I have been to see an integrator that fits out response vans for an airport police bomb squad. It needs a tracked bomb disposal robot with an arm, driven remotely, so that nobody walks up to a suspect bag. Volume: 25 a year.

What they ask for:
- Stowed, it fits the van's bay: 1,450 mm long, 750 wide, 900 high, over everything that sticks out. The ramp winch takes 180 kg.
- It holds 10 kg with the arm at full stretch on level ground and doesn't tip. That stretch ends at least 1.5 m past the robot's front edge. The hand can be set at any angle.
- It grips anything from a cord to a 200 mm pipe, and keeps hold if power fails.
- It drives at 4 km/h, climbs 30° with the arm stowed, and takes 100 mm kerbs up and down.
- It works 4 hours on a charge. The system is 48 V, charged in the van.
- It works in rain and mud, and is hosed down afterwards.
- All motion stops within 1 s of losing power or control, and the arm doesn't sag. There is a stop on the machine itself.
- It carries the squad's recoilless water disruptor: 42 mm collar with at most 36 mm behind it, up to 2 kN of recoil left over, aimed by picture. No shot without deliberate arming at the robot.
- The operator sees ahead, astern and at the hand, and can talk with someone beside the robot. The link is 2.4 GHz radio, with a network cable as fallback.
- The integrator services it in its own workshop with hand tools, and bolts its own accessories to the sides.

Our side: we have sheet metal, welding, machining, printing, painting and assembly in house. Castings, forgings, extrusions, mouldings, gears, springs, circuit boards and plating come from regular suppliers.

---

**What 10 kg at full stretch asks for**

Links of 800 and 710 mm and a 424 mm hand give 1,934 mm from the shoulder. With the shoulder near the nose, the fingertips get about 1.73 m past the tracks. The load sits between the pads, 1.90 m out: 10 × 9.81 × 1.90 = 186 Nm. The arm's own weight adds an estimated 193 Nm. That 380 Nm sizes the shoulder and decides whether the robot stays upright. The other load cases are the 30° slope, the 100 mm drop and 2 kN of recoil.

**An arm that folds over the hull**

A single straight arm loses at once: 1.5 m past the front edge is already longer than the bay. So the upper arm folds aft and the forearm comes forward again. In one plane, with 14° between them, tubes 105 and 70 mm thick would clash for roughly 360 mm from the elbow. The forearm therefore runs beside the upper arm, 143 mm to its left. Turret, shoulder, elbow, forearm roll, wrist pitch and gripper roll make the six axes that set the hand at any angle.

**Joints, from the shoulder out**

A ram on a lever could lift the load, but it reaches dead centre before 180°, and the shoulder swings 210°. I use a 160:1 strain wave reducer, rated at 382 Nm with a 630 Nm peak. A 400 W motor drives it through a 5:1 worm and a 2.2:1 belt; 380 Nm at 10°/s is only 66 W. Since a belt can break, a second brake of 5 Nm sits on the reducer's input and holds 5 × 160 = 800 Nm at the arm.

The load puts 98.1 × 1.10 = 108 Nm on the elbow, rated at 178, which leaves 70 Nm for forearm and hand. Wrist pitch needs 98.1 × 0.39 = 38 Nm for the load, and forearm roll with the wrist bent square needs 98.1 × 0.41 = 40 Nm; both are rated at 52, which leaves 14 and 12 Nm for the hand's own weight. Gripper roll gives 15 Nm, enough for 10 kg held 140 mm off its axis.

At full stretch on a 10° cross slope the turret needs about 74 Nm of its 150. That 150 Nm is 1,390 N at the ring gear's 108 mm pitch radius, so a bridge gives the pinion a second bearing. Crossed rollers carry the tilting moment in the turret and in the four strain wave joints.

The upper tube is thinnest where it is bored for its spigots, at 2.2 mm. There 380 Nm over a section modulus of 17,900 mm³ gives 21 MPa, before the screw holes concentrate it.

**A hand that doesn't let go**

Pivoting jaws would meet a 200 mm pipe at an angle and push it out. Two fingers on parallel links stay parallel and open to 250 mm, and a padded V in each keeps a smaller pipe from twisting. A 10 × 2 screw in a bronze crosshead drives them. Its lead angle is about 4°, so it locks itself and needs no brake. At the screw's 3,300 N peak each finger presses at least 260 N, friction in the links aside. With rubber at an assumed friction of 0.6, that holds 2 × 0.6 × 260 = 312 N against the load's 98 N.

**Tracks and springs**

A one-piece rubber track would need a mould for a loop 2.4 m round, for 50 tracks a year. I buy 38.1 mm pitch slat chain instead and bond on small moulded pads, 128 to a robot. Each slat spans two of the sprocket's 29 teeth, so the odd number shares the wear over all of them.

Rigid axles would leave only rubber to take a kerb. Ten trailing arms with torsion springs of about 49 N/mm at the wheel rise 26 mm, and store 10 × ½ × 49 × 26² = 166 J. A 100 mm drop brings about 167 J and more as the springs sink, so polyurethane buffers take the rest. A stop pin then sees an estimated 6 kN: at 19 mm from its 16 mm neck that is 285 MPa, which tempered 42CrMo4 bears. The M12 thread under its foot sees 6 × 29 = 174 Nm, and needs a preload that keeps the foot seated; that has to be worked out.

The two track drives lie end to end across the hull with 4 mm between them. Each must therefore be a flat motor and gearhead, here 174 mm long.

**Making 25 a year**

At this volume patterns and large moulds don't pay. The hull is laser-cut 5052 plate, bent and welded, with 6 mm sides and a 4 mm skin. Six millimetres is too little thread for the M16 pivots, so 22 mm blocks are welded in behind and tapped afterwards. Arm housings are milled from 6061 blocks, with half the outline from each side, so corners and pockets suit a cutter. Forearm and wrist housings, the fingers and the swing arms are 7075, where section is small for the load. Links between are drawn tube, bored at the ends. Hubs, pins and axles are turned; the sprockets are cut from wear plate. The faceted nose guard is printed in PA12. Motors, reducers, bearings, seals, battery packs, controllers, cameras and radio are bought.

**Water, wires and the stop**

A welded bulkhead parts the dry bay from the nose bay, which drains through ten 8 mm holes. The hatch lies on a foam gasket, and its screws end in blind holes. The track drives and the arm's joints have lip seals, the turret a V-ring.

Cables loop over the deck to the turret and shoulder. At the elbow a loop would have to follow 270°, so the trunk runs along the axis, in a steel tube inside the hollow input shaft. Its length stays the same and it only twists, 135° either way. The gripper's cable loops outside, which limits that axis to one turn.

A two-channel safety relay feeds the main contactor and all brakes, which close by spring. The stop button on the tail drops it, as does 0.5 s without the computer's heartbeat. Firing needs the key on the tail as well as the console's command.

Cameras look ahead, astern, along the disruptor and from the gripper. A speaker and a microphone sit in the nose.

**Assembly and service**

The hull is welded, tapped and painted. The ballast is let down onto the tail's floor and screwed from below, with sealing compound, while the space over it is still free; then the running gear screws on from outside, its track tensioners from inside the nose bay. Batteries and the electronics tray go in from above. Turret, elbow, forearm roll and wrist are built on the bench, the shoulder in place on the turret. The complete forearm goes on with four M8 screws and two dowels, and comes off the same way once its trunk is freed under the elbow lid. Changing a battery means swinging the arm aside, removing the lid and lifting out the tray. I accept that because the packs are charged in place.

**Check against the brief**

- Stowed size: met, about 1,290 × 678 × 797 mm with the turret straight.
- Mass: not shown yet. The budget is 150 kg; adding up the pieces gives nearer 170 kg, only 10 under the winch's 180, and disruptor and accessories come on top. The robot must be weighed with them, and lightened if it passes 180.
- Reach: met, about 1.73 m past the front, and 1.62 m with the jaws wide open.
- Hand at any angle: met with the arm unfolded and bent; at full stretch the wrist stops 120° from straight.
- Holding 10 kg: to be tested. The shoulder's estimated 380 of 382 Nm leaves nothing for a fitted disruptor, which must come off for the full load at full stretch; the squad has yet to be asked whether it can work that way. Speeding up uses the peak rating. The shares of elbow, forearm roll and wrist await weighed parts.
- Tipping: to be tested. A static estimate at the heavier mass puts the limit at 16.6 kg on level ground. Of this, 7.8 × 0.776 / 1.93 = 3.1 kg is owed to a 7.8 kg steel slab on the tail's floor, 0.776 m behind the front wheels' axles. Without it a robot of 142 kg would keep little or no margin; with it, at the 150 kg budget, about 3 kg remains. On a slope the arm must be drawn in. The computer works out the tipping moment from the joint angles and its tilt sensor, and always counts 10 kg in the hand. It stops arm and tracks short of tipping, and lets the tracks only crawl while the arm is far out, since a sudden halt pitches the robot forward. These limits are set on the weighed robot and tested with it.
- Grip: opening met, from pads that touch, for a cord, to 250 mm, but a 200 mm pipe clears the links only at the fingertips, beyond the V. Holding force to be tested, also with the power off.
- Speed: met, 2.5 turns/s × 552 mm = 5 km/h.
- 30° slope: to be tested. The pull is 1,020 N at rated torque against about 980 N at 170 kg, with rolling drag assumed at 10 %; footing is open too.
- Kerbs: to be tested. The idler's axle is 208 mm up, so the track meets the edge below it, but a kerb can press the front run onto the first arm's hub. If it does, that run needs a skid.
- 4 hours: to be tested. 2 × 48 × 21 = 2,016 Wh allows a mean of 504 W. Supply at 48 V and charging in place: met, by a socket on the tail.
- Rain and hosing: to be tested.
- Stop within 1 s: to be tested, including loss of radio. When neither radio nor cable has brought word from the console for 0.3 s, the computer halts all drives, which leaves them 0.7 s to come to rest. Against sagging, the shoulder's brake holds 800 Nm where 380 are needed; the other axes' brake torques must still be specified and compared with their loads.
- Disruptor: the seat is drawn at the collar's own 42 and 36 mm, and both bores still need a sliding fit. Recoil is missed as a steady load: 2,000 × 0.111 = 222 Nm exceeds the turret's 200 Nm peak, and with the upper arm square to the barrel the shoulder would see 1,600 Nm. How much a short pulse matters is to be tested; until then firing poses are restricted. The fire relay's own controller gets the joint angles from the computer, and closes the relay only in a pose on its list of those that 2 kN doesn't overload. With the arm stretched out, a quarter turn of the forearm brings the turret down to 2,000 × 0.041 = 82 Nm; which poses also spare the other joints, and keep the robot from sliding or tipping back, has to be worked out. Until then the list is empty, and the disruptor can't be fired. The firing circuit with its arming key is to be tested too.
- Vision, speech and links: met, with radio and a tether socket.
- Accessories: there are three plugged M5 holes a side; the load they bear has to be worked out. Service: met, with screwed modules.

The model still lacks the computer's software, with its tipping limits and the 0.3 s halt, and the list of poses in which the disruptor may be fired.

design.py (build123d, millimetres) builds the pieces and their assembly, and ends with product, the parts list, where each made piece names the folder of its shop programs. Its other words: bodies: what moves as one, the first standing still; joins: how the copies of a body hold; joints: a tree, each at 0 in the pose drawn; stops: copies that meet at the end of a range; loops: pins that close a linkage; couples: gears, screws, belts and cables; springs: their two ends; cables: drawn only; order: each copy with the way it comes from, and how far; show: about six seconds of the product at work; yearly: how many are made in a year; spec: the ratings, loads, sizes and flows of such a product; drives: what moves each axis; tools: tool points with their payload. Part 1 of 5:

FILE: design.py
"""Tracked bomb disposal robot with a six-axis arm. The nose points to -x."""

import math
from collections import namedtuple
from contextlib import contextmanager
from functools import cache, partial

from build123d import *


# ---- Pose
TURRET_ANGLE, UPPER_ANGLE, FORE_ANGLE, HAND_ANGLE = -12, 5, 9, -6  # yaw, and each link's rise over the level
FINGER_ANGLE, FINGER_SHUT, FINGER_OPEN = 8, -1.6, 85

# ---- Hull
HULL_Y, SIDE_T, SKIN_T, BEND_R = 200, 6, 4, 6
INSIDE_Y = HULL_Y - SIDE_T
BELLY_Z, RIM_Z, RIM_T, GASKET_T, GASKET_FREE = 88, 337, 10, 1, 1.5
DECK_Z = RIM_Z + GASKET_T + SKIN_T
NOSE_X, TAIL_X, DECK_FRONT, DECK_REAR = -500, 582, -391, 590
LID_FRONT = -44  # the seam lies at the foot of the hood
BROW, CHIN, KEEL, HEEL = (NOSE_X, 243), (NOSE_X, 160), (-408, BELLY_Z), (520, BELLY_Z)
CHIN_ANGLE = math.degrees(math.atan2(CHIN[1] - KEEL[1], KEEL[0] - CHIN[0]))
HINGE_RUN, DOOR_GAP = 66, 1  # from the chin down the ramp to the door's hinge line
DOOR_OPEN = 118  # where the guard comes to rest on the ground
HINGE_Y, LATCH_X, LATCH_Y = (-130, 0, 130), -405, (-132, 0, 132)
EYE_FRONT, EYE_REAR, EYE_D = (-467, 307), (599, 312), 24
LAMP_Y, LAMP_Z, LAMP_SEAT_X, BEZEL_D, BEZEL_PCD = 107, 202, -508, 58, 50
SLOT_Y, SLOT_W, GUARD_X, RIB_GROOVE_Z = (-61, -20, 20, 61), 21, -515, (182, 201, 220)
BULKHEAD_X, ENTRY_AT, ENTRY_D = (-44, 410), (22, 292), 50
RAIL_X, RAIL_H, PACK_Y, POST_Y, POST_H, TRAY_T = (-10, 385), 10, 88, 160, 120, 4
RAIL_Z = BELLY_Z + SKIN_T + RAIL_H
TRAY_Z = RAIL_Z + POST_H + TRAY_T
BALLAST_X, BALLAST_SIZE = 466, (92, 340, 32)  # on the tail's floor, 6 below the track motors
CONTROLLER_Y, CONTROLLER_Z = (-112, 112), 270  # the tracks', on the rear bulkhead, which leads their heat to the hull
ANTENNA_AT, SWITCH_AT = (548, -162), (548, 155)
TAIL_Z, TAIL_Y = 275, {"stop": -124, "key": -58, "camera": 0, "vent": 50, "tether": 85, "charge": 120}
GUARD_D, GUARD_WALL = 80, 3  # round the stop button
TIE_POINTS = ((-389, 312), (540, 312), (556, 320))  # plugged holes in the sides, for accessories
BRACE_Z, BRACE_T, BRACE_X, BRACE_W = (180, 231), 5, (-490, -375), 45  # under and over the idlers' slots
BLOCK_W, BLOCK_T, BLOCK_H, FLOOR_TIE, BOSS_L, RING_T = 32, 22, 40, (25, 6), 18, 12  # welded in, for the running gear's screws
STOP_BLOCK_W, STOP_BLOCK_T = 25, 15
DRAIN_D, DRAIN_X, DRAIN_Y = 8, (-390, -345, -240, -190, -85), (-150, 150)  # in every field between the nose bay's floor ties

# ---- Running gear
TRACK_Y, PITCH, LINKS, REAR_LINKS = 282, 38.1, 64, 40  # the slats run outside the suspension's springs
SLAT_W, SLAT_T, SLAT_GAP, PIN_IN, KNUCKLE_D, KNUCKLE_W = 114.3, 3, 1.8, 3.6, 13.1, 42  # ISO 4348 slat chain, with its largest curl
GUIDE_D, GUIDE_L, GUIDE_Y = 6, 18, 18  # two rows of guide pins, 0.5 inside the wheels' discs
PAD_T, PAD_L, TREAD_DEPTH, STUD_D, STUD_Y = 10, 34, 4, 17, (-43, 43)
WHEEL_D, TYRE_T, WHEEL_STEP, WHEEL_HALF, WHEEL_GAP, BEARING_Z = 130, 4, 155, 38, 21.5, 25
WHEEL_X = [WHEEL_STEP * k for k in range(-2, 3)]
WHEEL_Z = PAD_T + SLAT_T + WHEEL_D / 2
IDLER_D, IDLER_SLOT_X, IDLER_Z = 102, -474, 208
IDLER_TRAVEL, SLIDER_L, JACK_L, LUG_X = 20, 24, 60, -437  # the travel takes up a whole link
ROLLER_D, ROLLERS = 76, ((-132, 227), (186, 231))
SPROCKET_AT, SPROCKET_TEETH, SPROCKET_T, SPROCKET_PCD = (490, 180), 29, 6, 68  # a slat spans two teeth
SPROCKET_R, SPROCKET_D, SEAT_D = PITCH / 2 / math.sin(2 * math.pi / SPROCKET_TEETH), 179, 13.4  # tips and seats to ISO 4348
ARM_REACH, BUMP_AT = (60, -34), (72, 31)  # wheel and bump stop from the swing arm's pivot
ARM_L, ARM_IN, ARM_OUT, ARM_END_R, BUMP_R = math.hypot(*ARM_REACH), 24.5, 34, 20, 19
PIVOT_D, PIVOT_FLANGE_T, ARBOR_D, AXLE_BOSS_D, AXLE_BOSS_Z, STOP_PIN_D, STOP_FOOT_D = 20, 3.8, 54, 26, 12, 16, 26
# The springs, of oil-tempered SiCr wire, give 49 N/mm a wheel. A wheel rises 26 mm before its buffer touches, at 1,130 N and
# 1,080 MPa in the wire; the buffer gives 7 mm more. With the rated load at full reach the front wheels rise 9 mm.
WIRE_D, COIL_R, COIL_PITCH, COIL_Z, SPRING_PRELOAD = 9, 34, 9.4, 4.7, 2.5  # wound up by 2.5 degrees under the robot's weight
SPACER_T = 12
DRIVE_PILOT, DRIVE_PCD, DRIVE_IN, DRIVE_FLANGE_T = 104, 122, 24, 13

# ---- Arm
TURRET_X, HOOD_HALF, HOOD_Y, HOOD_SKIRT_Z, HOOD_TOP_Y, HOOD_TOP_Z = -195, 150, 185, 368, 66, 444
HOOD_T, HOOD_BEND_R, HOOD_WALL, HOOD_RAIL_W = 3, 4, 6, 18
HOOD_SLOPE = (HOOD_TOP_Z - HOOD_SKIRT_Z) / (HOOD_Y - HOOD_TOP_Y)
SLEW_Z, SLEW_B, SLEW_D, SLEW_OD, SLEW_PCI, SLEW_PCO = 352, 22, 80, 165, 97, 148
SLEW_MODULE, SLEW_BACKLASH, SLEW_TEETH, PINION_TEETH, PINION_FACE, PINION_BEARING = 2, 0.1, 108, 18, 18, 50
SLEW_RANGE, SLEW_STOP_R, SLEW_STOP_ANGLE = 150, 94, 158  # the stop pins meet 2 degrees past the range
NECK_D, NECK_Z, NECK_PCD, TAIL_TOP = 104, 452, 66, 492
SHOULDER_AT, DRUM_R, DRUM_Y = (-145, 526), 73, (-60, 45)
PULLEY_DROP, PULLEY_C, BELT_PITCH, BELT_TEETH, PULLEY_TEETH = 50, 289.4, 5, 148, (44, 20)  # HTD 5M belt, 740 long
BELT_TRAVEL = 3  # the motor slides by this much to tension the belt
PULLEY_AT = (SHOULDER_AT[0] + math.sqrt(PULLEY_C**2 - PULLEY_DROP**2), SHOULDER_AT[1] - PULLEY_DROP)
BELT_ANGLE = math.degrees(math.asin(PULLEY_DROP / PULLEY_C))
COVER_TIP_R, BELT_PLATE_T, COVER_H = 30, 8, 29
CAN_AT, CAN_D = (100, -25, 531), 68
UPPER_L, UPPER_Y, UPPER_D, TUBE_WALL, LIP = 800, 110, 105, 2.5, 8
SEAT_WALL, SEAT_PLAY, SCREW_IN = 2.2, 0.06, 9  # the tubes' ends are bored for their spigots
UPPER_SPIGOT, FORE_SPIGOT, HEAD_SPIGOT = 60, 50, 20  # the long ones carry the bending moment as a couple
ROOT_R, ROOT_FACE, ROOT_END, ELBOW_R, ELBOW_FACE, ELBOW_Y, ELBOW_END, LID_T = 57, 62, 161, 62, 100, 24, 157, 6
FORE_L, FORE_Y, FORE_D, ROLL_X, ROLL_PLATE_T = 710, -33, 70, -104, 12
FORE_START, HEAD_JOINT, HEAD_FLAT = ROLL_X - 18, 45, 24
BRACKET_X, SOCKET_Y, SOCKET_Z = -515, 13, 54
CLAMP_X, CLAMP_L, DISRUPTOR_AT, DISRUPTOR_D, CLAMP_TOP, CLAMP_SIDE = -298, 80, (-78, -8), 42, 20, -106
HAND_Y, BARREL_R, BARREL_FLAT, BARREL_FRONT, BARREL_REAR, COLLAR_T = 86, 26, 27, -64, 62, 6
SPINDLE_SPAN = 45  # between the spindle's bearings
CASE_X, CASE_LID_T, CASE_FRONT, CASE_FLOOR, CASE_R = -95, 8, -155, -127, 28
GRIP_MODULE, GRIP_TEETH, GRIP_BACKLASH, GRIP_FACE = 1, 46, 0.08, 5
GRIP_DROP = GRIP_MODULE * GRIP_TEETH
PALM_T, LINK_T, LINK_L, LINK_PLAY = 14, 5, 122, 0.3
DRIVE_PIVOT, GUIDE_PIVOT, CROSS_Y, CROSS_L, GRIP_LEAD = (-200, 34), (-234, 12), 18, 18, 2
FINGER_L, FINGER_PAD_T, VEE_X, VEE_HALF, VEE_DEPTH = 69, 2, 36, 16, 6
OVERTRAVEL = 1  # left to the crosshead when the pads meet, so that they squeeze
FINGER_MID = (FINGER_SHUT + FINGER_OPEN) / 2

# Strain wave gear sets of the high-torque series, with their crossed roller output bearings
Gearing = namedtuple("Gearing", "size ratio torque spline_d spline_w spline_pcd m length cup_d boss_d boss_bore boss_pcd boss_m shaft bore od width flange link_pcd link_m ring_d ring_pcd ring_m seal_d dowel grams")
SHOULDER = Gearing(40, 160, 382, 135, 17, 120, 6, 53, 104, 64, 32, 50, 10, 15, 80, 120, 16, 10, 66, 8, 144, 132, 4, 92, 6, (1700, 700))
ELBOW = Gearing(32, 120, 178, 110, 14, 100, 5, 44, 83, 52, 26, 40, 8, 16, 70, 100, 13, 5, 56, 6, 124, 111, 4, 80, 5, (890, 350))
WRIST = Gearing(20, 100, 52, 70, 7.5, 62, 3, 33.5, 52, 32, 16, 24, 5, 8, 40, 65, 10, 5, 32, 4, 82, 73, 3, 48, 3, (280, 160))
# The forearm rolls on the wrist's gear set and a larger bearing, whose static moment is 670 N m; the payload puts 140 on it.
ROLL = WRIST._replace(bore=50, od=80, width=13, link_pcd=40, link_m=5, ring_d=98, ring_pcd=89, ring_m=4, seal_d=60, dowel=4, grams=(280, 270))
RETAINER_T, BACK_PLATE_T, SPLINE_SCREWS, HUB_SCREWS = 5, 8, 16, 8
# The trunk passes the elbow on its axis, in a tube inside the hollow input shaft; heights as for the elbow's gear
TRUNK_D, TRUNK_TUBE_D, TRUNK_TUBE_WALL, TRUNK_TUBE_Z, TRUNK_SEAT_L, TRUNK_SLEEVE_L = 8, 11, 0.5, (-108, -21), 15, 8
TRUNK_WAY_R, TRUNK_WAY_D, TRUNK_ANGLE, TRUNK_Y = 39.5, 9, -67.5, 12.9  # past the elbow's motor; out of the cheek between two screws
NIP = 0.2  # a retainer stands so far off its housing, and a link off its hub, so that they clamp the bearing's rings
DOWEL_PLAY = 0.1  # in a link's holes: its pilot centres it, and the dowels only clock it
DOWEL_SLOT = 1  # of two close fits the second is a slot, so much longer than wide, which takes up the error in their distance

# Brushless gear motors, each with encoder and all but the grip's with spring brake, the arm's with a CAN servo controller; lengths from the mounting face back
# The tracks' are short wheel drives with a flat motor: behind the hollow shaft, 52 of the gearhead is left for its two stages.
Motor = namedtuple("Motor", "sold d gear motor brake rear shaft reach pilot pcd m flange nose grams key", defaults=[0])
MOTORS = {
    "Track": Motor("48 V 750 W, flat, planetary 25 to 1", 100, 88, 50, 24, 12, 20, 36, 55, 88, 6, 0, 0, 4900),
    "Turret": Motor("48 V 150 W, planetary 100 to 1", 56, 66, 58, 26, 24, 14, 32, 28, 44, 5, 0, 0, 1750, 16),
    "Shoulder": Motor("48 V 400 W, worm 5 to 1", 60, 0, 88, 30, 27, 12, 30, 20, 42, 5, 0, 0, 2900),
    "Elbow": Motor("48 V 250 W, planetary 4 to 1 and bevel 2 to 1", 50, 38, 76, 26, 24, ELBOW.shaft, ELBOW_FACE - 2.5, 0, 58, 4, 66, 40, 1550),
    "Roll": Motor("48 V 100 W, flat, planetary 5 to 1", 54, 26, 38, 18, 20, 8, 18, 18, 30, 3, 0, 0, 680),
    "Wrist": Motor("48 V 100 W, planetary 4 to 1 and bevel 2 to 1", 40, 30, 56, 22, 22, 8, HEAD_JOINT, 0, 48, 4, 56, 30, 780),
    "Spin": Motor("48 V 60 W, planetary 300 to 1", 40, 42, 26, 14, 14, 12, 34, 18, 26, 3, 0, 0, 560, 25),
    "Grip": Motor("48 V 40 W, planetary 20 to 1", 30, 32, 48, 0, 20, 8, 20, 16, 24, 3, 0, 0, 330, 8),
}

PITCHES = {3: 0.5, 4: 0.7, 5: 0.8, 6: 1, 8: 1.25, 10: 1.5, 12: 1.75, 16: 1.5}  # M16 is the fine thread of glands, sockets and axles
CLEAR = {3: 3.4, 4: 4.5, 5: 5.5, 6: 6.6, 8: 9, 10: 11}
HEAD_D = {3: 5.5, 4: 7, 5: 8.5, 6: 10, 8: 13, 10: 16}
KEYS = {8: (2, 1), 12: (4, 1.8), 14: (5, 2.3), 20: (6, 2.8), 30: (8, 3.3)}  # DIN 6885: width, depth in the hub
ALU, HARD_ALU, SHEET_ALU = "aluminium 6061-T6", "aluminium 7075-T6", "aluminium 5052-H32"
STAINLESS, HARD_STAINLESS, ALLOY, WEAR_STEEL = "stainless steel 303", "stainless steel 420", "alloy steel 42CrMo4", "wear steel 450 HB"
BLUE, BLACK, GREY, RUBBER = "#1450c8 paint", "#1b1b1d paint", "#2e2e30 paint", "black rubber"
UP, DOWN = (Align.CENTER, Align.CENTER, Align.MIN), (Align.CENTER, Align.CENTER, Align.MAX)
TO_X, TO_Y, TO_NOSE, TO_LEFT, FLIP = Rot(0, 90, 0), Rot(-90, 0, 0), Rot(0, -90, 0), Rot(90, 0, 0), Rot(180, 0, 0)  # turn +z that way

# ======== The list of pieces

PIECES, SHAPES = {}, {}


def listed(name, entry):
    def register(function):
        PIECES[name], SHAPES[name] = entry, cache(function)
        return SHAPES[name]

    return register


def made(name, material, finish=BLACK, **more):
    return listed(name, {"folder": name.lower().replace(" ", "_"), "material": material, "finish": finish, **more})


def bought(name, sold, material=None, finish=None, grams=None, **more):
    given = {"material": material, "finish": finish, "grams": grams}
    return listed(name, {"bought": sold, **{k: v for k, v in given.items() if v}, **more})


# ======== Sketches and features


def polar(r, angle):
    return r * math.cos(math.radians(angle)), r * math.sin(math.radians(angle))


def point(at, *p):
    return tuple(round(v, 4) for v in (at * Pos(*p)).position) if p else point(at, 0, 0, 0)


def heading(at, way=(0, 0, 1)):
    return tuple(round(v, 6) for v in (at * Pos(*way)).position - at.position)


def circle(pcd, count, z=0, start=0, turn=Rot()):
    """Places on a bolt circle; each one's +z points out of its hole."""
    return [Pos(*polar(pcd / 2, start + 360 * k / count), z) * turn for k in range(count)]


def radial(d, count, z, start=0):
    return [Rot(0, 0, start + 360 * k / count) * Pos(d / 2, 0, z) * TO_X for k in range(count)]


def grid(xs, ys, zs, turn=Rot()):
    return [Pos(x, y, z) * turn for x in xs for y in ys for z in zs]


def on(at, places, rise=0):
    return [at * place * Pos(0, 0, rise) for place in places]


def lifted(places, rise):
    return on(Pos(), places, rise)


def outline(points, plane=Plane.XY):
    """A face through corners (x, y), (x, y, radius) or (x, y, -chamfer)."""
    corners, ends = [Vector(*p[:2]) for p in points], []
    for k, here in enumerate(corners):
        size = points[k][2] if len(points[k]) > 2 else 0
        back, ahead = (corners[k - 1] - here).normalized(), (corners[(k + 1) % len(corners)] - here).normalized()
        half = math.radians(back.get_angle(ahead)) / 2
        run = size / math.tan(half) if size > 0 else -size
        middle = here + (back + ahead).normalized() * size * (1 / math.sin(half) - 1) if size > 0 else None
        ends.append((here + back * run, middle, here + ahead * run))
    edges = []
    for (first, middle, last), following in zip(ends, ends[1:] + ends[:1]):
        if middle is not None:
            edges.append(Edge.make_three_point_arc(first, middle, last))
        edges += [Edge.make_line(a, b) for a, b in ((last if middle is not None else first, last), (last, following[0])) if (a - b).length > 1e-6]
    return plane * Face(Wire(edges))


def wrap(circles, plane=Plane.XY):
    """The face inside a band laid anticlockwise round circles (x, y, r)."""
    ways = [math.degrees(math.atan2(b[1] - a[1], b[0] - a[0]) - math.acos((a[2] - b[2]) / math.dist(a[:2], b[:2]))) for a, b in zip(circles, circles[1:] + circles[:1])]
    rim = lambda c, angle: Vector(*c[:2]) + Vector(*polar(c[2], angle))
    edges = []
    for k, c in enumerate(circles):
        if c[2]:
            edges.append(Edge.make_three_point_arc(rim(c, ways[k - 1]), rim(c, ways[k - 1] + (ways[k] - ways[k - 1]) % 360 / 2), rim(c, ways[k])))
        edges.append(Edge.make_line(rim(c, ways[k]), rim(circles[(k + 1) % len(circles)], ways[k])))
    return plane * Face(Wire(edges))


def rectangle(x0, x1, y0, y1, r=0, plane=Plane.XY):
    return outline([(x0, y0, r), (x1, y0, r), (x1, y1, r), (x0, y1, r)], plane)


def side(y):
    """The plane of a side view (x, z) at this y."""
    return Plane.XZ.offset(-y)


def folded(path, thickness, radius, plane):
    """The section of a sheet whose outside follows the path; the metal and all bends lie to the left."""
    spots = [Vector(*p) for p in path]
    lefts = [Vector(-(b - a).Y, (b - a).X).normalized() for a, b in zip(spots, spots[1:])]
    inner = [p + (a + b) * (thickness / (1 + a.dot(b))) for p, a, b in zip(spots, lefts[:1] + lefts, lefts + lefts[-1:])]
    bent = lambda line, r: [(p.X, p.Y, r if 0 < k < len(line) - 1 else 0) for k, p in enumerate(line)]
    return outline(bent(spots, radius + thickness) + bent(inner, radius)[::-1], plane)


def toothed(module, teeth, backlash, z=0):
    """The face of a 20 degree involute gear, with a tooth on +x."""
    pitch_r = module * teeth / 2
    base_r, tip_r, root_r = pitch_r * math.cos(math.radians(20)), pitch_r + module, pitch_r - 1.25 * module
    involute = lambda r: math.tan(math.acos(min(base_r / r, 1))) - math.acos(min(base_r / r, 1))
    half = lambda r: math.degrees((math.pi * module / 2 - backlash) / (2 * pitch_r) + involute(pitch_r) - involute(r))
    foot_r, edges = max(base_r, root_r), []
    for k in range(teeth):
        flank = lambda hand, turn=k: [Vector(*polar(r, 360 * turn / teeth + hand * half(r)), z) for r in (root_r, foot_r, (foot_r + tip_r) / 2, tip_r)]
        for line in (flank(-1), flank(1)):
            edges += [Edge.make_three_point_arc(*line[1:])] + ([Edge.make_line(*line[:2])] if foot_r > root_r else [])
        edges.append(Edge.make_three_point_arc(flank(-1)[3], Vector(*polar(tip_r, 360 * k / teeth), z), flank(1)[3]))
        edges.append(Edge.make_line(flank(1)[0], flank(-1, k + 1)[0]))
    return Face(Wire(edges))


def lathe(*points, at=Pos(), mode=Mode.ADD):
    """Revolves a half section of (diameter, z), (diameter, z, radius) or (diameter, z, -chamfer) about z."""
    revolve(at * outline([(p[0] / 2, *p[1:]) for p in points], Plane.XZ), Axis(point(at), heading(at)), mode=mode)


def pad(face, amount, way=(0, 0, 1)):
    extrude(face, amount, dir=way)


def pocket(face, amount, way=(0, 0, 1)):
    extrude(face, amount, dir=way, mode=Mode.SUBTRACT)


def boss(d, height, *places):
    with Locations(*places):
        Cylinder(d / 2, height, align=UP)


def drill(d, depth, places):
    with Locations(*places):
        Cylinder(d / 2, depth, align=DOWN, mode=Mode.SUBTRACT)


def dowel_slot(d, depth, at):
    """It lies along the place's x."""
    pocket(wrap([(hand * DOWEL_SLOT / 2, 0, d / 2) for hand in (-1, 1)], Plane(at)), depth, heading(at, (0, 0, -1)))


def counterbore(m, depth, sink, places):
    drill(CLEAR[m], depth, places)
    drill(HEAD_D[m] + (0.5 if m < 5 else 1), sink, places)


def countersink(m, depth, places):
    """For ISO 10642 heads."""
    drill(CLEAR[m], depth, places)
    with Locations(*places):
        Cone(0, 1.12 * m, 1.12 * m, align=DOWN, mode=Mode.SUBTRACT)


def hexagon(flats, z0, z1):
    """A spanner's hexagon on a turned piece."""
    pad(outline([polar(flats / math.sqrt(3), 60 * k) for k in range(6)], Plane.XY.offset(z0)), z1 - z0)


def keyway(d, z0, z1):
    pocket(rectangle(0, d / 2 + KEYS[d][1], -KEYS[d][0] / 2, KEYS[d][0] / 2, 0, Plane.XY.offset(z0)), z1 - z0)


def key_face(d, z, length):
    """A round-ended key's underside, in a shaft of this diameter along z."""
    width, height = KEYS[d][0], min(KEYS[d][0], 7)
    return wrap([(0, z + hand * (length - width) / 2, width / 2) for hand in (-1, 1)], Plane.YZ.offset(d / 2 + KEYS[d][1] - 0.2 - height)), height


def flat(d, z0, z1, mode=Mode.SUBTRACT):
    """The 1 mm flat of a shaft; added, it fills a bore to match."""
    chord = math.sqrt(d - 1) + 0.3
    extrude(rectangle(d / 2 - 1, d / 2 + 0.2, -chord, chord, 0, Plane.XY.offset(z0)), z1 - z0, dir=(0, 0, 1), mode=mode)


def tapped(m, depth, places, male=False, pitch=None):
    return [{"male": male, "d": m, "pitch": pitch or PITCHES[m], "from": point(at), "to": point(at, 0, 0, -depth)} for at in places]


def make_ring(bore, od, width):
    with BuildPart() as ring:
        lathe((bore, 0), (od, 0), (od, width), (bore, width))
    return ring.part


# ======== Standard parts


def make_screw(kind, m, length):
    with BuildPart() as screw:
        shank = [(0, -length), (m, -length, -0.1 * m)]
        if kind == "Cap":
            top = m
            lathe(*shank, (m, 0), (HEAD_D[m], 0), (HEAD_D[m], top, -0.1 * m), (0, top))
        elif kind == "Sunk":
            top = 0
            lathe(*shank, (m, -0.62 * m), (2.24 * m, 0), (0, 0))
        else:
            top, head = 0.55 * m, {3: 5.7, 4: 7.6, 5: 9.5, 6: 10.5}[m]
            lathe(*shank, (m, 0), (head, 0), (head, 0.1 * m), (0.75 * head, 0.42 * m), (0.45 * head, top), (0, top))
        with BuildSketch(Plane.XY.offset(top)):
            RegularPolygon((0.4 if kind == "Cap" else 0.31) * m, 6, major_radius=False)
        extrude(amount=-0.45 * m, mode=Mode.SUBTRACT)
    return screw.part


def make_nut(m, flats, height, collar=0):
    with BuildPart() as nut:
        with BuildSketch():
            RegularPolygon(flats / 2, 6, major_radius=False)
        extrude(amount=height)
        if collar:
            boss(0.9 * flats, collar, (0, 0, height))
        Hole(m / 2)
    return nut.part


def make_hex_screw(m, length, flats, height):
    with BuildPart() as screw:
        lathe((0, -length), (m, -length, -0.1 * m), (m, 0), (0, 0))
        with BuildSketch():
            RegularPolygon(flats / 2, 6, major_radius=False)
        extrude(amount=height)
    return screw.part


def make_set_screw(m, length):
    with BuildPart() as screw:
        lathe((0, -length), (m, -length, -0.1 * m), (m, 0), (0, 0))
        with BuildSketch():
            RegularPolygon(m / 4, 6, major_radius=False)
        extrude(amount=-0.4 * m, mode=Mode.SUBTRACT)
    return screw.part


def make_flange_screw(m, length, flange):
    with BuildPart() as screw:
        lathe((0, -length), (m, -length, -0.1 * m), (m, 0), (flange, 0), (flange, 0.2 * m), (1.7 * m, 0.2 * m), (m, 0.55 * m), (0, 0.55 * m))
        with BuildSketch(Plane.XY.offset(0.55 * m)):
            RegularPolygon(0.31 * m, 6, major_radius=False)
        extrude(amount=-0.4 * m, mode=Mode.SUBTRACT)
    return screw.part


def make_dowel(d, length):
    with BuildPart() as pin:
        lathe((0, 0), (d, 0, -0.4), (d, length, -0.4), (0, length))
    return pin.part


def make_circlip(groove, od, thickness):
    with BuildPart() as clip:
        lathe((groove, 0), (od, 0), (od, thickness), (groove, thickness))
        pocket(rectangle(0, od, -od / 20, od / 20), thickness)
    return clip.part


def make_key(d, length):
    face, height = key_face(d, 0, length)
    with BuildPart() as key:
        pad(face, height, (1, 0, 0))
    return key.part


def screw(kind, m, length):
    name = f"{kind} screw M{m}x{length}"
    if name not in PIECES:
        standard = {"Cap": "ISO4762", "Sunk": "ISO10642", "Button": "ISO7380"}[kind]
        bought(name, f"{standard} M{m}x{length}", finish="blackened steel")(partial(make_screw, kind, m, length))
    return name


def dowel(d, length):
    """It is pressed into a hole that is reamed 0.03 under, and slides into one that is 0.02 over."""
    name = f"Dowel {d}x{length}"
    if name not in PIECES:
        bought(name, f"hardened dowel pin ISO 8734, {d} x {length}", "bearing steel", "ground steel")(partial(make_dowel, d, length))
    return name


def bearing(name, sold, bore, od, width, grams=None):
    """Lists a rolling bearing as its two rings."""
    ball = grams is None
    inner_d, outer_d = (bore + 0.32 * (od - bore), bore + 0.34 * (od - bore)) if ball else ((bore + od) / 2 - 0.5, (bore + od) / 2 + 0.5)
    more = lambda share: {} if ball else {"material": "bearing steel", "finish": "ground steel", "grams": round(share * grams)}
    bought(f"{name} inner ring", sold, **more(0.45))(partial(make_ring, bore, inner_d, width))
    bought(f"{name} outer ring", sold, **more(0.55))(partial(make_ball_race, outer_d, od, width) if ball else partial(make_ring, outer_d, od, width))


def make_ball_race(shield_d, od, width):
    """An outer ring with its balls and seals, which lie back from its faces."""
    land = od - 0.45 * (od - shield_d)
    with BuildPart() as race:
        lathe((shield_d, 0.3), (land, 0.3), (land, 0), (od, 0), (od, width), (land, width), (land, width - 0.3), (shield_d, width - 0.3))
    return race.part


def lip_seal(name, bore, od, width):
    """Its rubber case is sold 0.2 over its seat."""
    bought(name, f"lip seal {bore} x {od} x {width}", "rubber NBR", RUBBER, round((od**2 - bore**2) * width / 500))(partial(make_ring, bore, od + 0.2, width))


bought("Jack screw", f"ISO4017 M8x{JACK_L}")(partial(make_hex_screw, 8, JACK_L, 13, 5.3))
bought("Set screw", "ISO4026 M6x6", finish="blackened steel")(partial(make_set_screw, 6, 6))
bought("Pulley screw", "ISO4026 M4x6", finish="blackened steel")(partial(make_set_screw, 4, 6))
bought("Flange screw M4x10", "flanged button head screw ISO 7380-2, M4 x 10", "steel", "blackened steel", threads=tapped(4, 10, [Pos()], male=True))(partial(make_flange_screw, 4, 10, 9.4))
bought("Flange screw M3x6", "flanged button head screw ISO 7380-2, M3 x 6", "stainless steel 304", "stainless steel", threads=tapped(3, 6, [Pos()], male=True))(partial(make_flange_screw, 3, 6, 6.9))
bought("Nut M8", "ISO4032 M8")(partial(make_nut, 8, 13, 6.8))
bought("Lock nut M6", "ISO7040 M6")(partial(make_nut, 6, 10, 5.2, 1.8))
bought("Washer M5", "ISO7089 M5")(partial(make_ring, 5.3, 10, GASKET_T))
for shaft_d, key_l in ((8, 8), (20, 32), (30, 32)):
    bought(f"Key {KEYS[shaft_d][0]}x{key_l}", f"parallel key DIN 6885 A {KEYS[shaft_d][0]} x {min(KEYS[shaft_d][0], 7)} x {key_l}", "steel C45", "steel")(partial(make_key, shaft_d, key_l))
bearing("Wheel bearing", "BEARING 6202", 15, 35, 11)
bearing("Input bearing", "BEARING 6002", 15, 32, 9)
bearing("Spindle bearing", "BEARING 6805", 25, 37, 7)
bearing("Pinion bearing", "BEARING 6805", 25, 37, 7)
bearing("Screw bearing", "angular contact ball bearing 7000, 10 x 26 x 8, 30 degrees, of a pair set back to back", 10, 26, 8, 19)
lip_seal("Drive seal", 40, 55, 7)
lip_seal("Spindle seal", 28, 35, 4)
SOCKET = "sealed circular connector, 2 poles of 25 A and 14 for signals, M16 panel socket with keyed plug or cap"


@bought("Socket", SOCKET, "aluminium", "#6f6a58 paint", 18, threads=tapped(16, 6, [Pos()], male=True) + tapped(17, 8, [Pos(0, 0, 12)], True, 1))
def make_socket():
    with BuildPart() as socket:
        lathe((11, -6), (16, -6), (16, 0), (22, 0), (22, 3), (17, 3), (17, 12), (11, 12))
    return socket.part


@bought("Plug", SOCKET, "aluminium", "#6f6a58 paint", 35, threads=tapped(17, 8, [Pos(0, 0, 12)], pitch=1))
def make_plug():
    with BuildPart() as plug:
        lathe((17, 4), (23, 4, -0.8), (23, 18, -0.8), (18, 18), (18, 24), (20, 24), (20, 34, -1), (16, 34), (13.5, 52), (11, 52), (11, 12), (17, 12))
    return plug.part


@bought("Socket cap", SOCKET, "aluminium", BLACK, 8, threads=tapped(17, 8, [Pos(0, 0, 12)], pitch=1))
def make_socket_cap():
    with BuildPart() as cap:
        lathe((17, 4), (22, 4), (22, 15, -1), (0, 15), (0, 12), (17, 12))
    return cap.part


@bought("Gland", "cable gland M16 x 1.5 for 5 to 10 mm", "brass", "blackened steel", 22, threads=tapped(16, 6, [Pos()], male=True))
def make_gland():
    with BuildPart() as gland:
        lathe((10.5, -6), (16, -6), (16, 0), (17, 0), (17, 16, 2.5), (10.5, 16))
        with BuildSketch(Plane.XY, Plane.XY.offset(7)):
            RegularPolygon(9.5, 6, major_radius=False)
            Circle(7, mode=Mode.SUBTRACT)
        extrude(amount=4)
    return gland.part


@bought("Grommet", "rubber cable bush for a 16 hole, whose membrane seals and grips 2 to 10 mm", "rubber EPDM", RUBBER)
def make_grommet():
    with BuildPart() as grommet:
        lathe((10.5, -3.5), (17, -3.5, -0.8), (17, 0), (21, 0), (21, 2, 1), (10.5, 2))
    return grommet.part


# ---- The track drives' bearings, from their data sheet

TAPER_ROLLER_BEARING_BORE = 30  # bore
TAPER_ROLLER_BEARING_OD = 55  # outside diameter
TAPER_ROLLER_BEARING_T = 17  # width in all, back to back
TAPER_ROLLER_BEARING_B = 17  # width of the inner ring
TAPER_ROLLER_BEARING_CW = 13  # width of the outer ring
TAPER_ROLLER_BEARING_RI = 1  # inner ring: corner radius at the back, smallest
TAPER_ROLLER_BEARING_RO = 1.0  # outer ring: corner radius at the back, smallest
TAPER_ROLLER_BEARING_ROLLER = 5.9  # roller diameter, middle
TAPER_ROLLER_BEARING_N = 19  # rollers
TAPER_ROLLER_BEARING_ANGLE = 15.996  # outer raceway from the axis
TAPER_ROLLER_BEARING_LEAN = 14.064  # roller axis from the shaft's axis
TAPER_ROLLER_BEARING_APEX = -76.837  # height where the cones meet
TAPER_ROLLER_BEARING_S = 87.448  # from there to the roller's middle


def make_taper_roller_bearing_outer_ring():
    slope = math.tan(math.radians(TAPER_ROLLER_BEARING_ANGLE))
    with BuildPart() as ring:
        Cylinder(TAPER_ROLLER_BEARING_OD / 2, TAPER_ROLLER_BEARING_CW, align=(Align.CENTER, Align.CENTER, Align.MIN))
        fillet(ring.edges().filter_by(GeomType.CIRCLE).sort_by(Axis.Z)[0], TAPER_ROLLER_BEARING_RO)
        Cone(0.04 - TAPER_ROLLER_BEARING_APEX * slope, 0.04 + (TAPER_ROLLER_BEARING_CW - TAPER_ROLLER_BEARING_APEX) * slope, TAPER_ROLLER_BEARING_CW, align=(Align.CENTER, Align.CENTER, Align.MIN), mode=Mode.SUBTRACT)
    return ring.part


def make_taper_roller_bearing_inner_ring():
    half = math.radians(TAPER_ROLLER_BEARING_ANGLE - TAPER_ROLLER_BEARING_LEAN)  # the roller's own taper
    slope = math.tan(math.radians(TAPER_ROLLER_BEARING_LEAN) - half)
    long = 0.68 * TAPER_ROLLER_BEARING_B
    low, high = TAPER_ROLLER_BEARING_T - 0.87 * TAPER_ROLLER_BEARING_B, TAPER_ROLLER_BEARING_T - 0.19 * TAPER_ROLLER_BEARING_B  # the raceway lies between two ribs
    r_low, r_high = (low - TAPER_ROLLER_BEARING_APEX) * slope + 0.05, (high - TAPER_ROLLER_BEARING_APEX) * slope + 0.05
    cage = (TAPER_ROLLER_BEARING_BORE + TAPER_ROLLER_BEARING_OD) / 4 + 0.2 * TAPER_ROLLER_BEARING_ROLLER
    flare = 0.41 * TAPER_ROLLER_BEARING_B * math.tan(math.radians(TAPER_ROLLER_BEARING_LEAN))
    with BuildPart() as ring:
        with Locations((0, 0, (low + high) / 2)):
            Cone(cage - flare, cage + flare, 0.82 * TAPER_ROLLER_BEARING_B)
            Cone(cage - flare - 0.12 * TAPER_ROLLER_BEARING_ROLLER, cage + flare - 0.12 * TAPER_ROLLER_BEARING_ROLLER, 0.82 * TAPER_ROLLER_BEARING_B, mode=Mode.SUBTRACT)
        with Locations(*[Rot(0, 0, 360 * k / TAPER_ROLLER_BEARING_N) * Pos(0, 0, TAPER_ROLLER_BEARING_APEX) * Rot(0, TAPER_ROLLER_BEARING_LEAN, 0) * Pos(0, 0, TAPER_ROLLER_BEARING_S) for k in range(TAPER_ROLLER_BEARING_N)]):
            Cone((TAPER_ROLLER_BEARING_S - long / 2) * math.tan(half), (TAPER_ROLLER_BEARING_S + long / 2) * math.tan(half), long)
        with BuildSketch(Plane.XZ):
            Polygon((TAPER_ROLLER_BEARING_BORE / 2, TAPER_ROLLER_BEARING_T - TAPER_ROLLER_BEARING_B), (r_low + 0.12 * TAPER_ROLLER_BEARING_ROLLER, TAPER_ROLLER_BEARING_T - TAPER_ROLLER_BEARING_B), (r_low + 0.12 * TAPER_ROLLER_BEARING_ROLLER, low), (r_low, low), (r_high, high),
                    (r_high + 0.35 * TAPER_ROLLER_BEARING_ROLLER, high), (r_high + 0.35 * TAPER_ROLLER_BEARING_ROLLER, TAPER_ROLLER_BEARING_T), (TAPER_ROLLER_BEARING_BORE / 2, TAPER_ROLLER_BEARING_T), align=None)
        revolve(axis=Axis.Z)
        fillet(ring.edges().filter_by(GeomType.CIRCLE).group_by(Axis.Z)[-1].sort_by(SortBy.RADIUS)[0], TAPER_ROLLER_BEARING_RI)
    return ring.part


TAPER_ROLLER = "taper roller bearing 32006, 30 x 55 x 17"
bought("Drive bearing inner ring", TAPER_ROLLER, "bearing steel", "ground steel", 114)(make_taper_roller_bearing_inner_ring)
bought("Drive bearing outer ring", TAPER_ROLLER, "bearing steel", "ground steel", 56)(make_taper_roller_bearing_outer_ring)

# ---- Gear motors: the mounting face is z = 0, the body runs down


def motor_screws(name, z=0, turn=Rot()):
    return circle(MOTORS[name].pcd, 4, z, 0 if name == "Shoulder" else 45, turn)


def motor_dowel(name):
    """It clocks a bevel head's cross bore onto the gear's axis."""
    return Pos(MOTORS[name].pcd / 2, 0, 0)


def motor_length(name):
    motor = MOTORS[name]
    return motor.gear + motor.motor + motor.brake + motor.rear


def rear_screws(name):
    return circle(18, 2, -motor_length(name), 0, FLIP)


WORM_OUT = Pos(CAN_AT[2] - PULLEY_AT[1], DRUM_Y[0] - CAN_AT[1], PULLEY_AT[0] - CAN_AT[0]) * TO_LEFT  # the worm gearbox's output face
FLANGE_T, REAR_SOCKET_H, PLUG_THREAD = 6, 4, 8
# The shoulder controller's two keyed sockets are sunk in its side, so that the can slides over them: each one's thread and place
SHOULDER_SOCKETS = {name: (m, Rot(0, 0, turn) * Pos(28, 0, -131) * TO_X) for name, m, turn in (("Drive plug", 17, 66), ("Sensor plug", 12, 125))}


def make_motor_case(name):
    motor = MOTORS[name]
    with BuildPart() as case:
        back = -motor.gear - motor.motor
        lathe((0, back), (motor.d, back, -0.5), (motor.d, -motor.gear - 2), (motor.d - 2, -motor.gear - 2), (motor.d - 2, -motor.gear - 1), (motor.d, -motor.gear - 1), (motor.d, 0), (0, 0))
        if name == "Shoulder":
            lathe((0, 0), (CAN_D, 0), (CAN_D, 96, 8), (0, 96))
            boss(54, 64, WORM_OUT * FLIP)
            pad(rectangle(0, WORM_OUT.position.X, -28, 24, 0, Plane.XY.offset(WORM_OUT.position.Z - 24)), 48)
            boss(motor.pilot, 2, WORM_OUT)
            drill(motor.shaft + 0.1, 12, lifted([WORM_OUT], 2))
            drill(motor.shaft + 4.2, 4.2, lifted([WORM_OUT], -5.8))
            drill(motor.m, 10, on(WORM_OUT, motor_screws(name)))
        elif name == "Track":
            boss(motor.pilot, 3, (0, 0, 0))
            drill(motor.shaft + 12.1, motor.reach + 3.2, [Pos(0, 0, 3)])
            drill(motor.m, 2 * motor.m + 1, motor_screws(name))
        elif motor.nose:
            boss(motor.flange, FLANGE_T, (0, 0, -FLANGE_T))
            drill(CLEAR[motor.m], FLANGE_T, motor_screws(name))
            lathe((0, 0), (motor.nose, 0), (motor.nose, motor.reach + motor.nose / 2 + 1, -1), (0, motor.reach + motor.nose / 2 + 1))
            drill(motor.shaft + 6.1, motor.nose, [Pos(0, motor.nose / 2, motor.reach) * TO_Y])
            dowel_slot(3.02, FLANGE_T, motor_dowel(name))
        else:
            boss(motor.pilot, 2, (0, 0, 0))
            drill(motor.shaft + 0.1, 12, [Pos(0, 0, 2)])
            drill(motor.shaft + 4.2, 4.2, [Pos(0, 0, -5.8)])
            drill(motor.m, 2 * motor.m + 1, motor_screws(name))
    return case.part


def make_motor_shaft(name):
    motor = MOTORS[name]
    with BuildPart() as shaft:
        if motor.nose:  # hollow, across the bevel head
            lathe((motor.shaft, 3 - motor.nose / 2), (motor.shaft + 6, 3 - motor.nose / 2), (motor.shaft + 6, motor.nose / 2 - 3), (motor.shaft, motor.nose / 2 - 3))
            flat(motor.shaft, 3 - motor.nose / 2, motor.nose / 2 - 3, Mode.ADD)
        elif name == "Track":  # hollow, with a keyway
            lathe((motor.shaft, -motor.reach), (motor.shaft + 12, -motor.reach), (motor.shaft + 12, 3), (motor.shaft, 3))
            keyway(motor.shaft, -motor.reach, 3)
        else:
            lathe((0, -9.9), (motor.shaft + 4, -9.9), (motor.shaft + 4, -5.9), (motor.shaft, -5.9), (motor.shaft, motor.reach, -0.5), (0, motor.reach))
            if motor.key:  # sold with its key fitted
                pad(*key_face(motor.shaft, motor.reach - 1 - motor.key / 2, motor.key), (1, 0, 0))
            else:
                flat(motor.shaft, 4, motor.reach)
    return shaft.part


def make_motor_brake(name):
    motor = MOTORS[name]
    with BuildPart() as brake:
        front = -motor.gear - motor.motor
        lathe((0, front), (motor.d - 2, front), (motor.d - 2, front - 5), (motor.d - 6, front - 5), (motor.d - 6, front - 7), (motor.d - 2, front - 7), (motor.d - 2, front - motor.brake), (0, front - motor.brake))
    return brake.part


def make_motor_controller(name):
    motor, back = MOTORS[name], -motor_length(name)
    with BuildPart() as cap:
        lathe((0, back), (motor.d, back, -1), (motor.d, back + motor.rear), (0, back + motor.rear))
        drill(4, 8, rear_screws(name))
        if name in ("Wrist", "Grip"):  # a keyed socket
            boss(9, REAR_SOCKET_H, (0, 0, back - REAR_SOCKET_H))
        for m, at in shoulder_sockets(name):
            drill(m + 3.5, 3, lifted([at], 3))
            drill(m, PLUG_THREAD + 1, [at])
    return cap.part


def shoulder_sockets(name):
    return SHOULDER_SOCKETS.values() if name == "Shoulder" else ()


def rear_piece(name):
    """The tracks' controllers are units of their own."""
    return "encoder" if name == "Track" else "encoder and controller"


for motor_name, spec in MOTORS.items():
    sold = f"sealed brushless gear motor {spec.sold}, with {'spring brake, ' if spec.brake else ''}{rear_piece(motor_name).replace('controller', 'CAN servo controller')}"
    face_holes = {} if spec.flange else {"threads": tapped(spec.m, 10 if motor_name == "Shoulder" else 2 * spec.m + 1, on(WORM_OUT if motor_name == "Shoulder" else Pos(), motor_screws(motor_name)))}
    rear_holes = tapped(4, 8, rear_screws(motor_name)) + [thread for m, at in shoulder_sockets(motor_name) for thread in tapped(m, PLUG_THREAD + 1, [at], pitch=1)]
    bought(f"{motor_name} motor", sold, "steel", BLACK, round(spec.grams * (0.76 if spec.brake else 0.88)), **face_holes)(partial(make_motor_case, motor_name))
    bought(f"{motor_name} motor shaft", sold, "steel C45", "steel")(partial(make_motor_shaft, motor_name))
    bought(f"{motor_name} {rear_piece(motor_name)}", sold, "aluminium", BLACK, round(spec.grams * 0.09), threads=rear_holes)(partial(make_motor_controller, motor_name))
    if spec.brake:
        bought(f"{motor_name} brake", sold, "steel", "zinc steel", round(spec.grams * 0.12))(partial(make_motor_brake, motor_name))


# ======== Hull: a weldment of laser-cut plate, in the robot's own coordinates


def ramp(run):
    """A point on the lower nose ramp, so far down from the chin."""
    dx, dz = polar(run, -CHIN_ANGLE)
    return CHIN[0] + dx, CHIN[1] + dz


BELLY_PATH = [ramp(HINGE_RUN + DOOR_GAP), KEEL, HEEL, (TAIL_X, 156), (TAIL_X, RIM_Z - RIM_T)]
DOOR_PATH = [(DECK_FRONT - 1, RIM_Z + SKIN_T), (-423, RIM_Z + SKIN_T), BROW, CHIN, ramp(HINGE_RUN - DOOR_GAP)]
DOOR_Y = INSIDE_Y - 1
PIVOTS = [(x - ARM_REACH[0], WHEEL_Z - ARM_REACH[1]) for x in WHEEL_X]
BUMPS = [(x + BUMP_AT[0], z + BUMP_AT[1]) for x, z in PIVOTS]
HINGES = [Pos(ramp(HINGE_RUN)[0], y, ramp(HINGE_RUN)[1]) * Rot(0, CHIN_ANGLE + 180, 0) for y in HINGE_Y]  # +x runs up the ramp
LEAF_SCREWS = {hand: grid([hand * 15], (-15, 15), [0]) for hand in (-1, 1)}
LATCHES = grid([LATCH_X], LATCH_Y, [RIM_Z + SKIN_T])
LAMPS = grid([LAMP_SEAT_X], (-LAMP_Y, LAMP_Y), [LAMP_Z], TO_NOSE)
BEZEL_SCREWS = circle(BEZEL_PCD, 3, 0, 40)
GUARD_SCREWS = grid([NOSE_X], (SLOT_Y[0], SLOT_Y[-1]), (176, 228), TO_NOSE)
SPEAKER = Pos(NOSE_X + SKIN_T, 0, LAMP_Z) * TO_X
SPEAKER_SCREWS = grid((-30, 30), (-40, 40), [0])
MICROPHONE = Pos(-463, 0, 290) * Rot(0, -52, 0)
DECK_SCREWS = grid([-375], (-184, -62, 62, 184), [DECK_Z])
HATCH_SCREWS = grid((-35, 87, 208, 330, 451, 573), (-184, 184), [DECK_Z]) + grid((-35, 573), (-62, 62), [DECK_Z])
TURRET_BASE = Pos(TURRET_X, 0, DECK_Z)
BASE_SCREWS = grid((-120, 0, 120), (-142, 142), [0])
HOOD_SCREWS = grid((-115, 0, 115), (5 - HOOD_Y, HOOD_Y - 5), [0])
PINION_AT = polar(SLEW_MODULE * (SLEW_TEETH + PINION_TEETH) / 2, PINION_BEARING)
CABLE_WAY, CABLE_WAY_D = (100, -92), 36  # from the turret's axis
DECK_HOLES = [(70, TURRET_BASE * Pos(*PINION_AT)), (84, TURRET_BASE), (CABLE_WAY_D, TURRET_BASE * Pos(*CABLE_WAY))]
TAIL = {name: Pos(TAIL_X, y, TAIL_Z) * TO_X for name, y in TAIL_Y.items()}
HOOD_FEET = [at for at in HATCH_SCREWS if at.position.X < 0 and abs(at.position.Y) > HOOD_HALF]
FLOOR_Z = BELLY_Z + SKIN_T
PACKS = [Pos(sum(RAIL_X) / 2, 0, RAIL_Z) * Rot(0, 0, turn) * Pos(0, -PACK_Y, 0) for turn in (0, 180)]
PACK_H, PACK_PLUG = 108, Pos(0, -32, 118)
PACK_SCREWS = grid([x - sum(RAIL_X) / 2 for x in RAIL_X], (-35, 35), [0])
POSTS = grid(RAIL_X, (-POST_Y, POST_Y), [RAIL_Z])
BALLAST_SCREWS = grid((-30, 30), (-150, 0, 150), [0], FLIP)  # from below


@made("Side plate", SHEET_ALU, BLUE)
def make_side_plate():
    """Lies flat: x along the robot, y up."""
    top = lambda spots: [Pos(x, z, SIDE_T) for x, z in spots]
    with BuildPart() as plate:
        pad(outline([(*KEEL, 10), (*HEEL, 10), (DECK_REAR, 165, 10), (DECK_REAR, 286, 4), (620, 294, 16), (620, 332, 16), (DECK_REAR, 332), (DECK_REAR, RIM_Z), (-426, RIM_Z), (-434, 327, 4), (-487, 327, 18), (-487, 294, 10), (-470, 281, 4), (*BROW, 10), (*CHIN, 10)]), SIDE_T)
        drill(EYE_D, SIDE_T, top([EYE_FRONT, EYE_REAR]))
        drill(16.2, SIDE_T, top(PIVOTS))
        drill(12.2, SIDE_T, top(BUMPS + list(ROLLERS)))
        drill(5, SIDE_T, top(TIE_POINTS))
        pocket(wrap([(IDLER_SLOT_X + run, IDLER_Z, 6.2) for run in (-IDLER_TRAVEL / 2, IDLER_TRAVEL / 2)]), SIDE_T)
        drill(DRIVE_PILOT + 0.3, SIDE_T, top([SPROCKET_AT]))
        drill(CLEAR[8], SIDE_T, on(top([SPROCKET_AT])[0], circle(DRIVE_PCD, 6)))
    return plate.part


@made("Belly plate", SHEET_ALU, BLUE)
def make_belly_plate():
    with BuildPart() as plate:
        pad(folded(BELLY_PATH, SKIN_T, BEND_R, side(-INSIDE_Y)), 2 * INSIDE_Y, (0, 1, 0))
        drill(4, SKIN_T, [at for hinge in HINGES for at in on(hinge, LEAF_SCREWS[-1])])
        drill(22.3, SKIN_T, [TAIL["stop"]])
        drill(39, SKIN_T, [TAIL["camera"]])
        drill(3, SKIN_T, on(TAIL["camera"], BEZEL_SCREWS))
        drill(16, SKIN_T, [TAIL[name] for name in ("key", "vent", "tether", "charge")])
        drill(DRAIN_D, SKIN_T, grid(DRAIN_X, DRAIN_Y, [FLOOR_Z]))
        countersink(5, SKIN_T, on(Pos(BALLAST_X, 0, BELLY_Z), BALLAST_SCREWS))
    return plate.part


@made("Front bulkhead", SHEET_ALU, BLUE)
def make_front_bulkhead():
    """Welded all round: it parts the dry bay from the nose bay, which drains through the floor."""
    with BuildPart() as plate:
        pad(rectangle(-INSIDE_Y, INSIDE_Y, BELLY_Z + SKIN_T, RIM_Z - RIM_T), SKIN_T)
        drill(ENTRY_D, SKIN_T, [Pos(*ENTRY_AT, SKIN_T)])
    return plate.part


# Each cable's place in the entry plate, across and up, and its diameter
ENTRY_WAYS = {"shoulder": (-12, -12, 10), "trunk": (0, -12, 10), "turret": (12, -12, 6), "lamp 1": (-12, 0, 4), "speaker": (0, 0, 3), "lamp 2": (12, 0, 4), "video 1": (-12, 12, 3), "microphone": (0, 12, 3), "video 2": (12, 12, 3), "firing": (20, 0, 3)}
ENTRY = Plane.YZ.offset(BULKHEAD_X[0] + SKIN_T).location * Pos(*ENTRY_AT)


@bought("Cable entry", "rubber cable entry plate for a 50 hole, ten ways, IP66 with strain relief", "rubber EPDM", RUBBER)
def make_cable_entry():
    with BuildPart() as entry:
        lathe((0, -8), (ENTRY_D + 1, -8, -1.5), (ENTRY_D + 1, 0), (ENTRY_D + 8, 0), (ENTRY_D + 8, 3, 1), (0, 3))
        for y, z, d in ENTRY_WAYS.values():
            drill(d, 11, [Pos(y, z, 3)])
    return entry.part

@made("Rear bulkhead", SHEET_ALU, BLUE)
def make_rear_bulkhead():
    floor, roof = BELLY_Z + SKIN_T, RIM_Z - RIM_T
    with BuildPart() as plate:
        pad(rectangle(-INSIDE_Y, INSIDE_Y, floor, roof - 22, -8), SKIN_T)
        for y0, y1 in ((-165, -12), (12, 165)):
            pocket(rectangle(y0, y1, floor + 30, CONTROLLER_Z - 45, 20), SKIN_T)
        pocket(rectangle(-30, 42, CONTROLLER_Z - 30, CONTROLLER_Z + 10, 12), SKIN_T)  # for the controllers' supply
        for y in CONTROLLER_Y:
            drill(4, SKIN_T, on(Pos(y, CONTROLLER_Z, SKIN_T), module_screws(TRACK_CONTROLLER)))
    return plate.part


def hatch(z):
    return rectangle(RAIL_X[0] - 14, 562, -173, 173, 12, Plane.XY.offset(z))


@made("Deck frame", SHEET_ALU, BLUE)
def make_deck_frame():
    under = Plane.XY.offset(RIM_Z - RIM_T)
    with BuildPart() as frame:
        pad(rectangle(-416, TAIL_X, -INSIDE_Y, INSIDE_Y, 0, under), RIM_T)
        pocket(hatch(RIM_Z - RIM_T), RIM_T)
        pocket(rectangle(-360, -262, -120, 120, 15, under), RIM_T)
        for d, at in DECK_HOLES:
            drill(d, 20, [at])
        drill(4, 20, DECK_SCREWS)
        drill(4, DECK_Z - RIM_Z + 7.5, HATCH_SCREWS)  # blind, so that no water passes the gasket
        drill(8, 20, on(TURRET_BASE, BASE_SCREWS))
        drill(5, 20, on(TURRET_BASE, HOOD_SCREWS))
        drill(6, 20, LATCHES)
    return frame.part


@made("Turret deck", SHEET_ALU, BLUE)
def make_turret_deck():
    """It lies on the frame without a gasket, so that the turret's screws clamp through metal."""
    with BuildPart() as deck:
        pad(rectangle(DECK_FRONT, LID_FRONT - 0.5, -HULL_Y, HULL_Y, 1, Plane.XY.offset(RIM_Z)), DECK_Z - RIM_Z)
        for d, at in DECK_HOLES:
            drill(d, 10, [at])
        drill(CLEAR[8], 10, on(TURRET_BASE, BASE_SCREWS))
        drill(CLEAR[5], 10, on(TURRET_BASE, HOOD_SCREWS))
        countersink(4, 10, DECK_SCREWS)
    return deck.part


@made("Hatch gasket", "foam", RUBBER)
def make_hatch_gasket():  # closed-cell EPDM
    """The lid squeezes it by a third, until it seats on the washers that lie in its holes."""
    with BuildPart() as gasket:
        pad(rectangle(LID_FRONT, TAIL_X, -HULL_Y, HULL_Y, 3, Plane.XY.offset(RIM_Z)), GASKET_FREE)
        pocket(hatch(RIM_Z), GASKET_FREE)
        drill(10.5, 10, HATCH_SCREWS)
    return gasket.part


@made("Hatch lid", SHEET_ALU, BLUE)
def make_hatch_lid():
    with BuildPart() as lid:
        pad(rectangle(LID_FRONT, DECK_REAR, -HULL_Y, HULL_Y, 1, Plane.XY.offset(DECK_Z - SKIN_T)), SKIN_T)
        countersink(4, SKIN_T, HATCH_SCREWS)
        drill(16, SKIN_T, [Pos(*ANTENNA_AT, DECK_Z), Pos(*SWITCH_AT, DECK_Z)])
    return lid.part


@made("Battery rail", ALU, BLUE)
def make_battery_rail():
    with BuildPart() as rail:
        Box(25, 346, RAIL_H, align=DOWN)
        drill(6, RAIL_H, grid([0], [hand * y for hand in (-1, 1) for y in (PACK_Y - 35, PACK_Y + 35, POST_Y)], [0]))
    return rail.part


@made("Tension lug", ALU, BLUE)
def make_tension_lug():
    with BuildPart() as lug:
        Box(20, 30, 15, align=UP)
        drill(8, 15, [Pos(0, 0, 15)])
    return lug.part


@made("Nose brace", SHEET_ALU, BLUE)
def make_nose_brace():
    """Two of them box in the cheeks that carry the idlers, and tie the sides together."""
    tip, bar = BRACE_X
    half = [(tip, INSIDE_Y), (tip, INSIDE_Y - 25, 8), (bar, INSIDE_Y - BRACE_W - 5, 20), (bar + BRACE_W, INSIDE_Y)]
    with BuildPart() as brace:
        pad(outline(half[:3] + [(p[0], -p[1], *p[2:]) for p in half[2::-1] + half[3:]] + half[3:]), BRACE_T)
    return brace.part


@made("Pivot block", ALU, BLUE, threads=tapped(16, BLOCK_T, [Pos(0, 0, BLOCK_T)]))
def make_pivot_block():
    """It stands in the corner of floor and side; the origin is the pivot."""
    foot = FLOOR_Z - PIVOTS[0][1]
    with BuildPart() as block:
        pad(rectangle(-BLOCK_W / 2, BLOCK_W / 2, foot, foot + BLOCK_H), BLOCK_T)
        drill(16, BLOCK_T, [Pos(0, 0, BLOCK_T)])
    return block.part


@made("Stop block", ALU, BLUE, threads=tapped(12, STOP_BLOCK_T, [Pos(0, 0, STOP_BLOCK_T)]))
def make_stop_block():
    """It ribs the side from the floor up, and takes a stop pin's moment; the origin is that pin."""
    with BuildPart() as block:
        pad(rectangle(-STOP_BLOCK_W / 2, STOP_BLOCK_W / 2, FLOOR_Z - BUMPS[0][1], STOP_BLOCK_W / 2), STOP_BLOCK_T)
        drill(12, STOP_BLOCK_T, [Pos(0, 0, STOP_BLOCK_T)])
    return block.part


@made("Floor tie", ALU, BLUE)
def make_floor_tie():
    with BuildPart() as tie:
        Box(FLOOR_TIE[0], 2 * (INSIDE_Y - BLOCK_T), FLOOR_TIE[1], align=UP)
    return tie.part


@made("Tapped boss", ALU, BLUE, threads=tapped(12, BOSS_L, [Pos(0, 0, BOSS_L)]))
def make_tapped_boss():
    return make_ring(12, 25, BOSS_L)


@made("Drive ring", SHEET_ALU, BLUE)
def make_drive_ring():
    with BuildPart() as ring:
        lathe((DRIVE_PILOT + 1, 0), (DRIVE_PCD + 20, 0), (DRIVE_PCD + 20, RING_T), (DRIVE_PILOT + 1, RING_T))
        drill(8, RING_T, circle(DRIVE_PCD, 6, RING_T))
    return ring.part


@made("Stop guard", ALU, BLUE)
def make_stop_guard():
    """A collar that stands 2 past the stop button, so that a post or a stair can't press it."""
    return make_ring(GUARD_D - 2 * GUARD_WALL, GUARD_D, EMERGENCY_STOP_RISE + 2)


@made("Ballast", "steel C45", "zinc steel")
def make_ballast():
    """It holds the tail down when the arm is stretched out with its load."""
    with BuildPart() as ballast:
        Box(*BALLAST_SIZE, align=UP)
        drill(5, 14, BALLAST_SCREWS)
    return ballast.part


@made("Nose door", SHEET_ALU, BLUE)
def make_nose_door():
    with BuildPart() as door:
        pad(folded(DOOR_PATH, SKIN_T, BEND_R, side(-DOOR_Y)), 2 * DOOR_Y, (0, 1, 0))
        drill(4, SKIN_T, [at for hinge in HINGES for at in on(hinge, LEAF_SCREWS[1])])
        drill(CLEAR[6], SKIN_T, LATCHES)
        drill(39, 20, LAMPS)
        drill(3, 20, [at for lamp in LAMPS for at in on(lamp, BEZEL_SCREWS)])
        drill(4, SKIN_T, GUARD_SCREWS)
        drill(3, SKIN_T, on(SPEAKER, SPEAKER_SCREWS))
        drill(10, SKIN_T, grid([NOSE_X], SLOT_Y[1:3], (LAMP_Z - 16, LAMP_Z, LAMP_Z + 16), TO_NOSE))
        drill(6, 12, lifted([MICROPHONE], 4))
    return door.part


@made("Nose guard", "PA12", "#1b1b1d plastic")
def make_nose_guard():
    corners = [(-463, 150, 304), (-458, 180, 304), (-440, 180, 304), (-499, 180, 257), (GUARD_X, 85, 239), (GUARD_X, 85, 162), (-511, 180, 232), (-511, 180, 158), (-487, 180, 139), (-470, 180, 139)]
    with BuildPart() as guard:
        ConvexPolyhedron([(x, hand * y, z) for x, y, z in corners for hand in (-1, 1)])
        pocket(outline(DOOR_PATH, side(-HULL_Y)), 2 * HULL_Y, (0, 1, 0))
        for hand in (-1, 1):  # the door's cheeks show through
            pocket(outline([(hand * y, z) for y, z in ((190, 152), (163, 164), (163, 232), (190, 252))], Plane.YZ.offset(-530)), 60, (1, 0, 0))
        for y in SLOT_Y:
            pocket(rectangle(y - SLOT_W / 2, y + SLOT_W / 2, 157, 256, 3, Plane.YZ.offset(NOSE_X - 3)), 20, (-1, 0, 0))
        for z in RIB_GROOVE_Z:  # across the three ribs
            pocket(outline([(GUARD_X - 1, z - 3), (GUARD_X + 2, z), (GUARD_X - 1, z + 3)], side(SLOT_Y[0])), SLOT_Y[-1] - SLOT_Y[0], (0, 1, 0))
        for y in SLOT_Y[1:3]:  # sound ways
            pocket(rectangle(y - 7, y + 7, LAMP_Z - 24, LAMP_Z + 24, 6, Plane.YZ.offset(NOSE_X)), 4, (-1, 0, 0))
        drill(BEZEL_D + 1, 12, lifted(LAMPS, 12))
        drill(39, 12, LAMPS)
        drill(CLEAR[3], 12, [at for lamp in LAMPS for at in on(lamp, BEZEL_SCREWS)])
        drill(CLEAR[4], 4, lifted(GUARD_SCREWS, 4))
        drill(26, 20, lifted([MICROPHONE], 24))
        drill(7, 8, lifted([MICROPHONE], 5))
    return guard.part
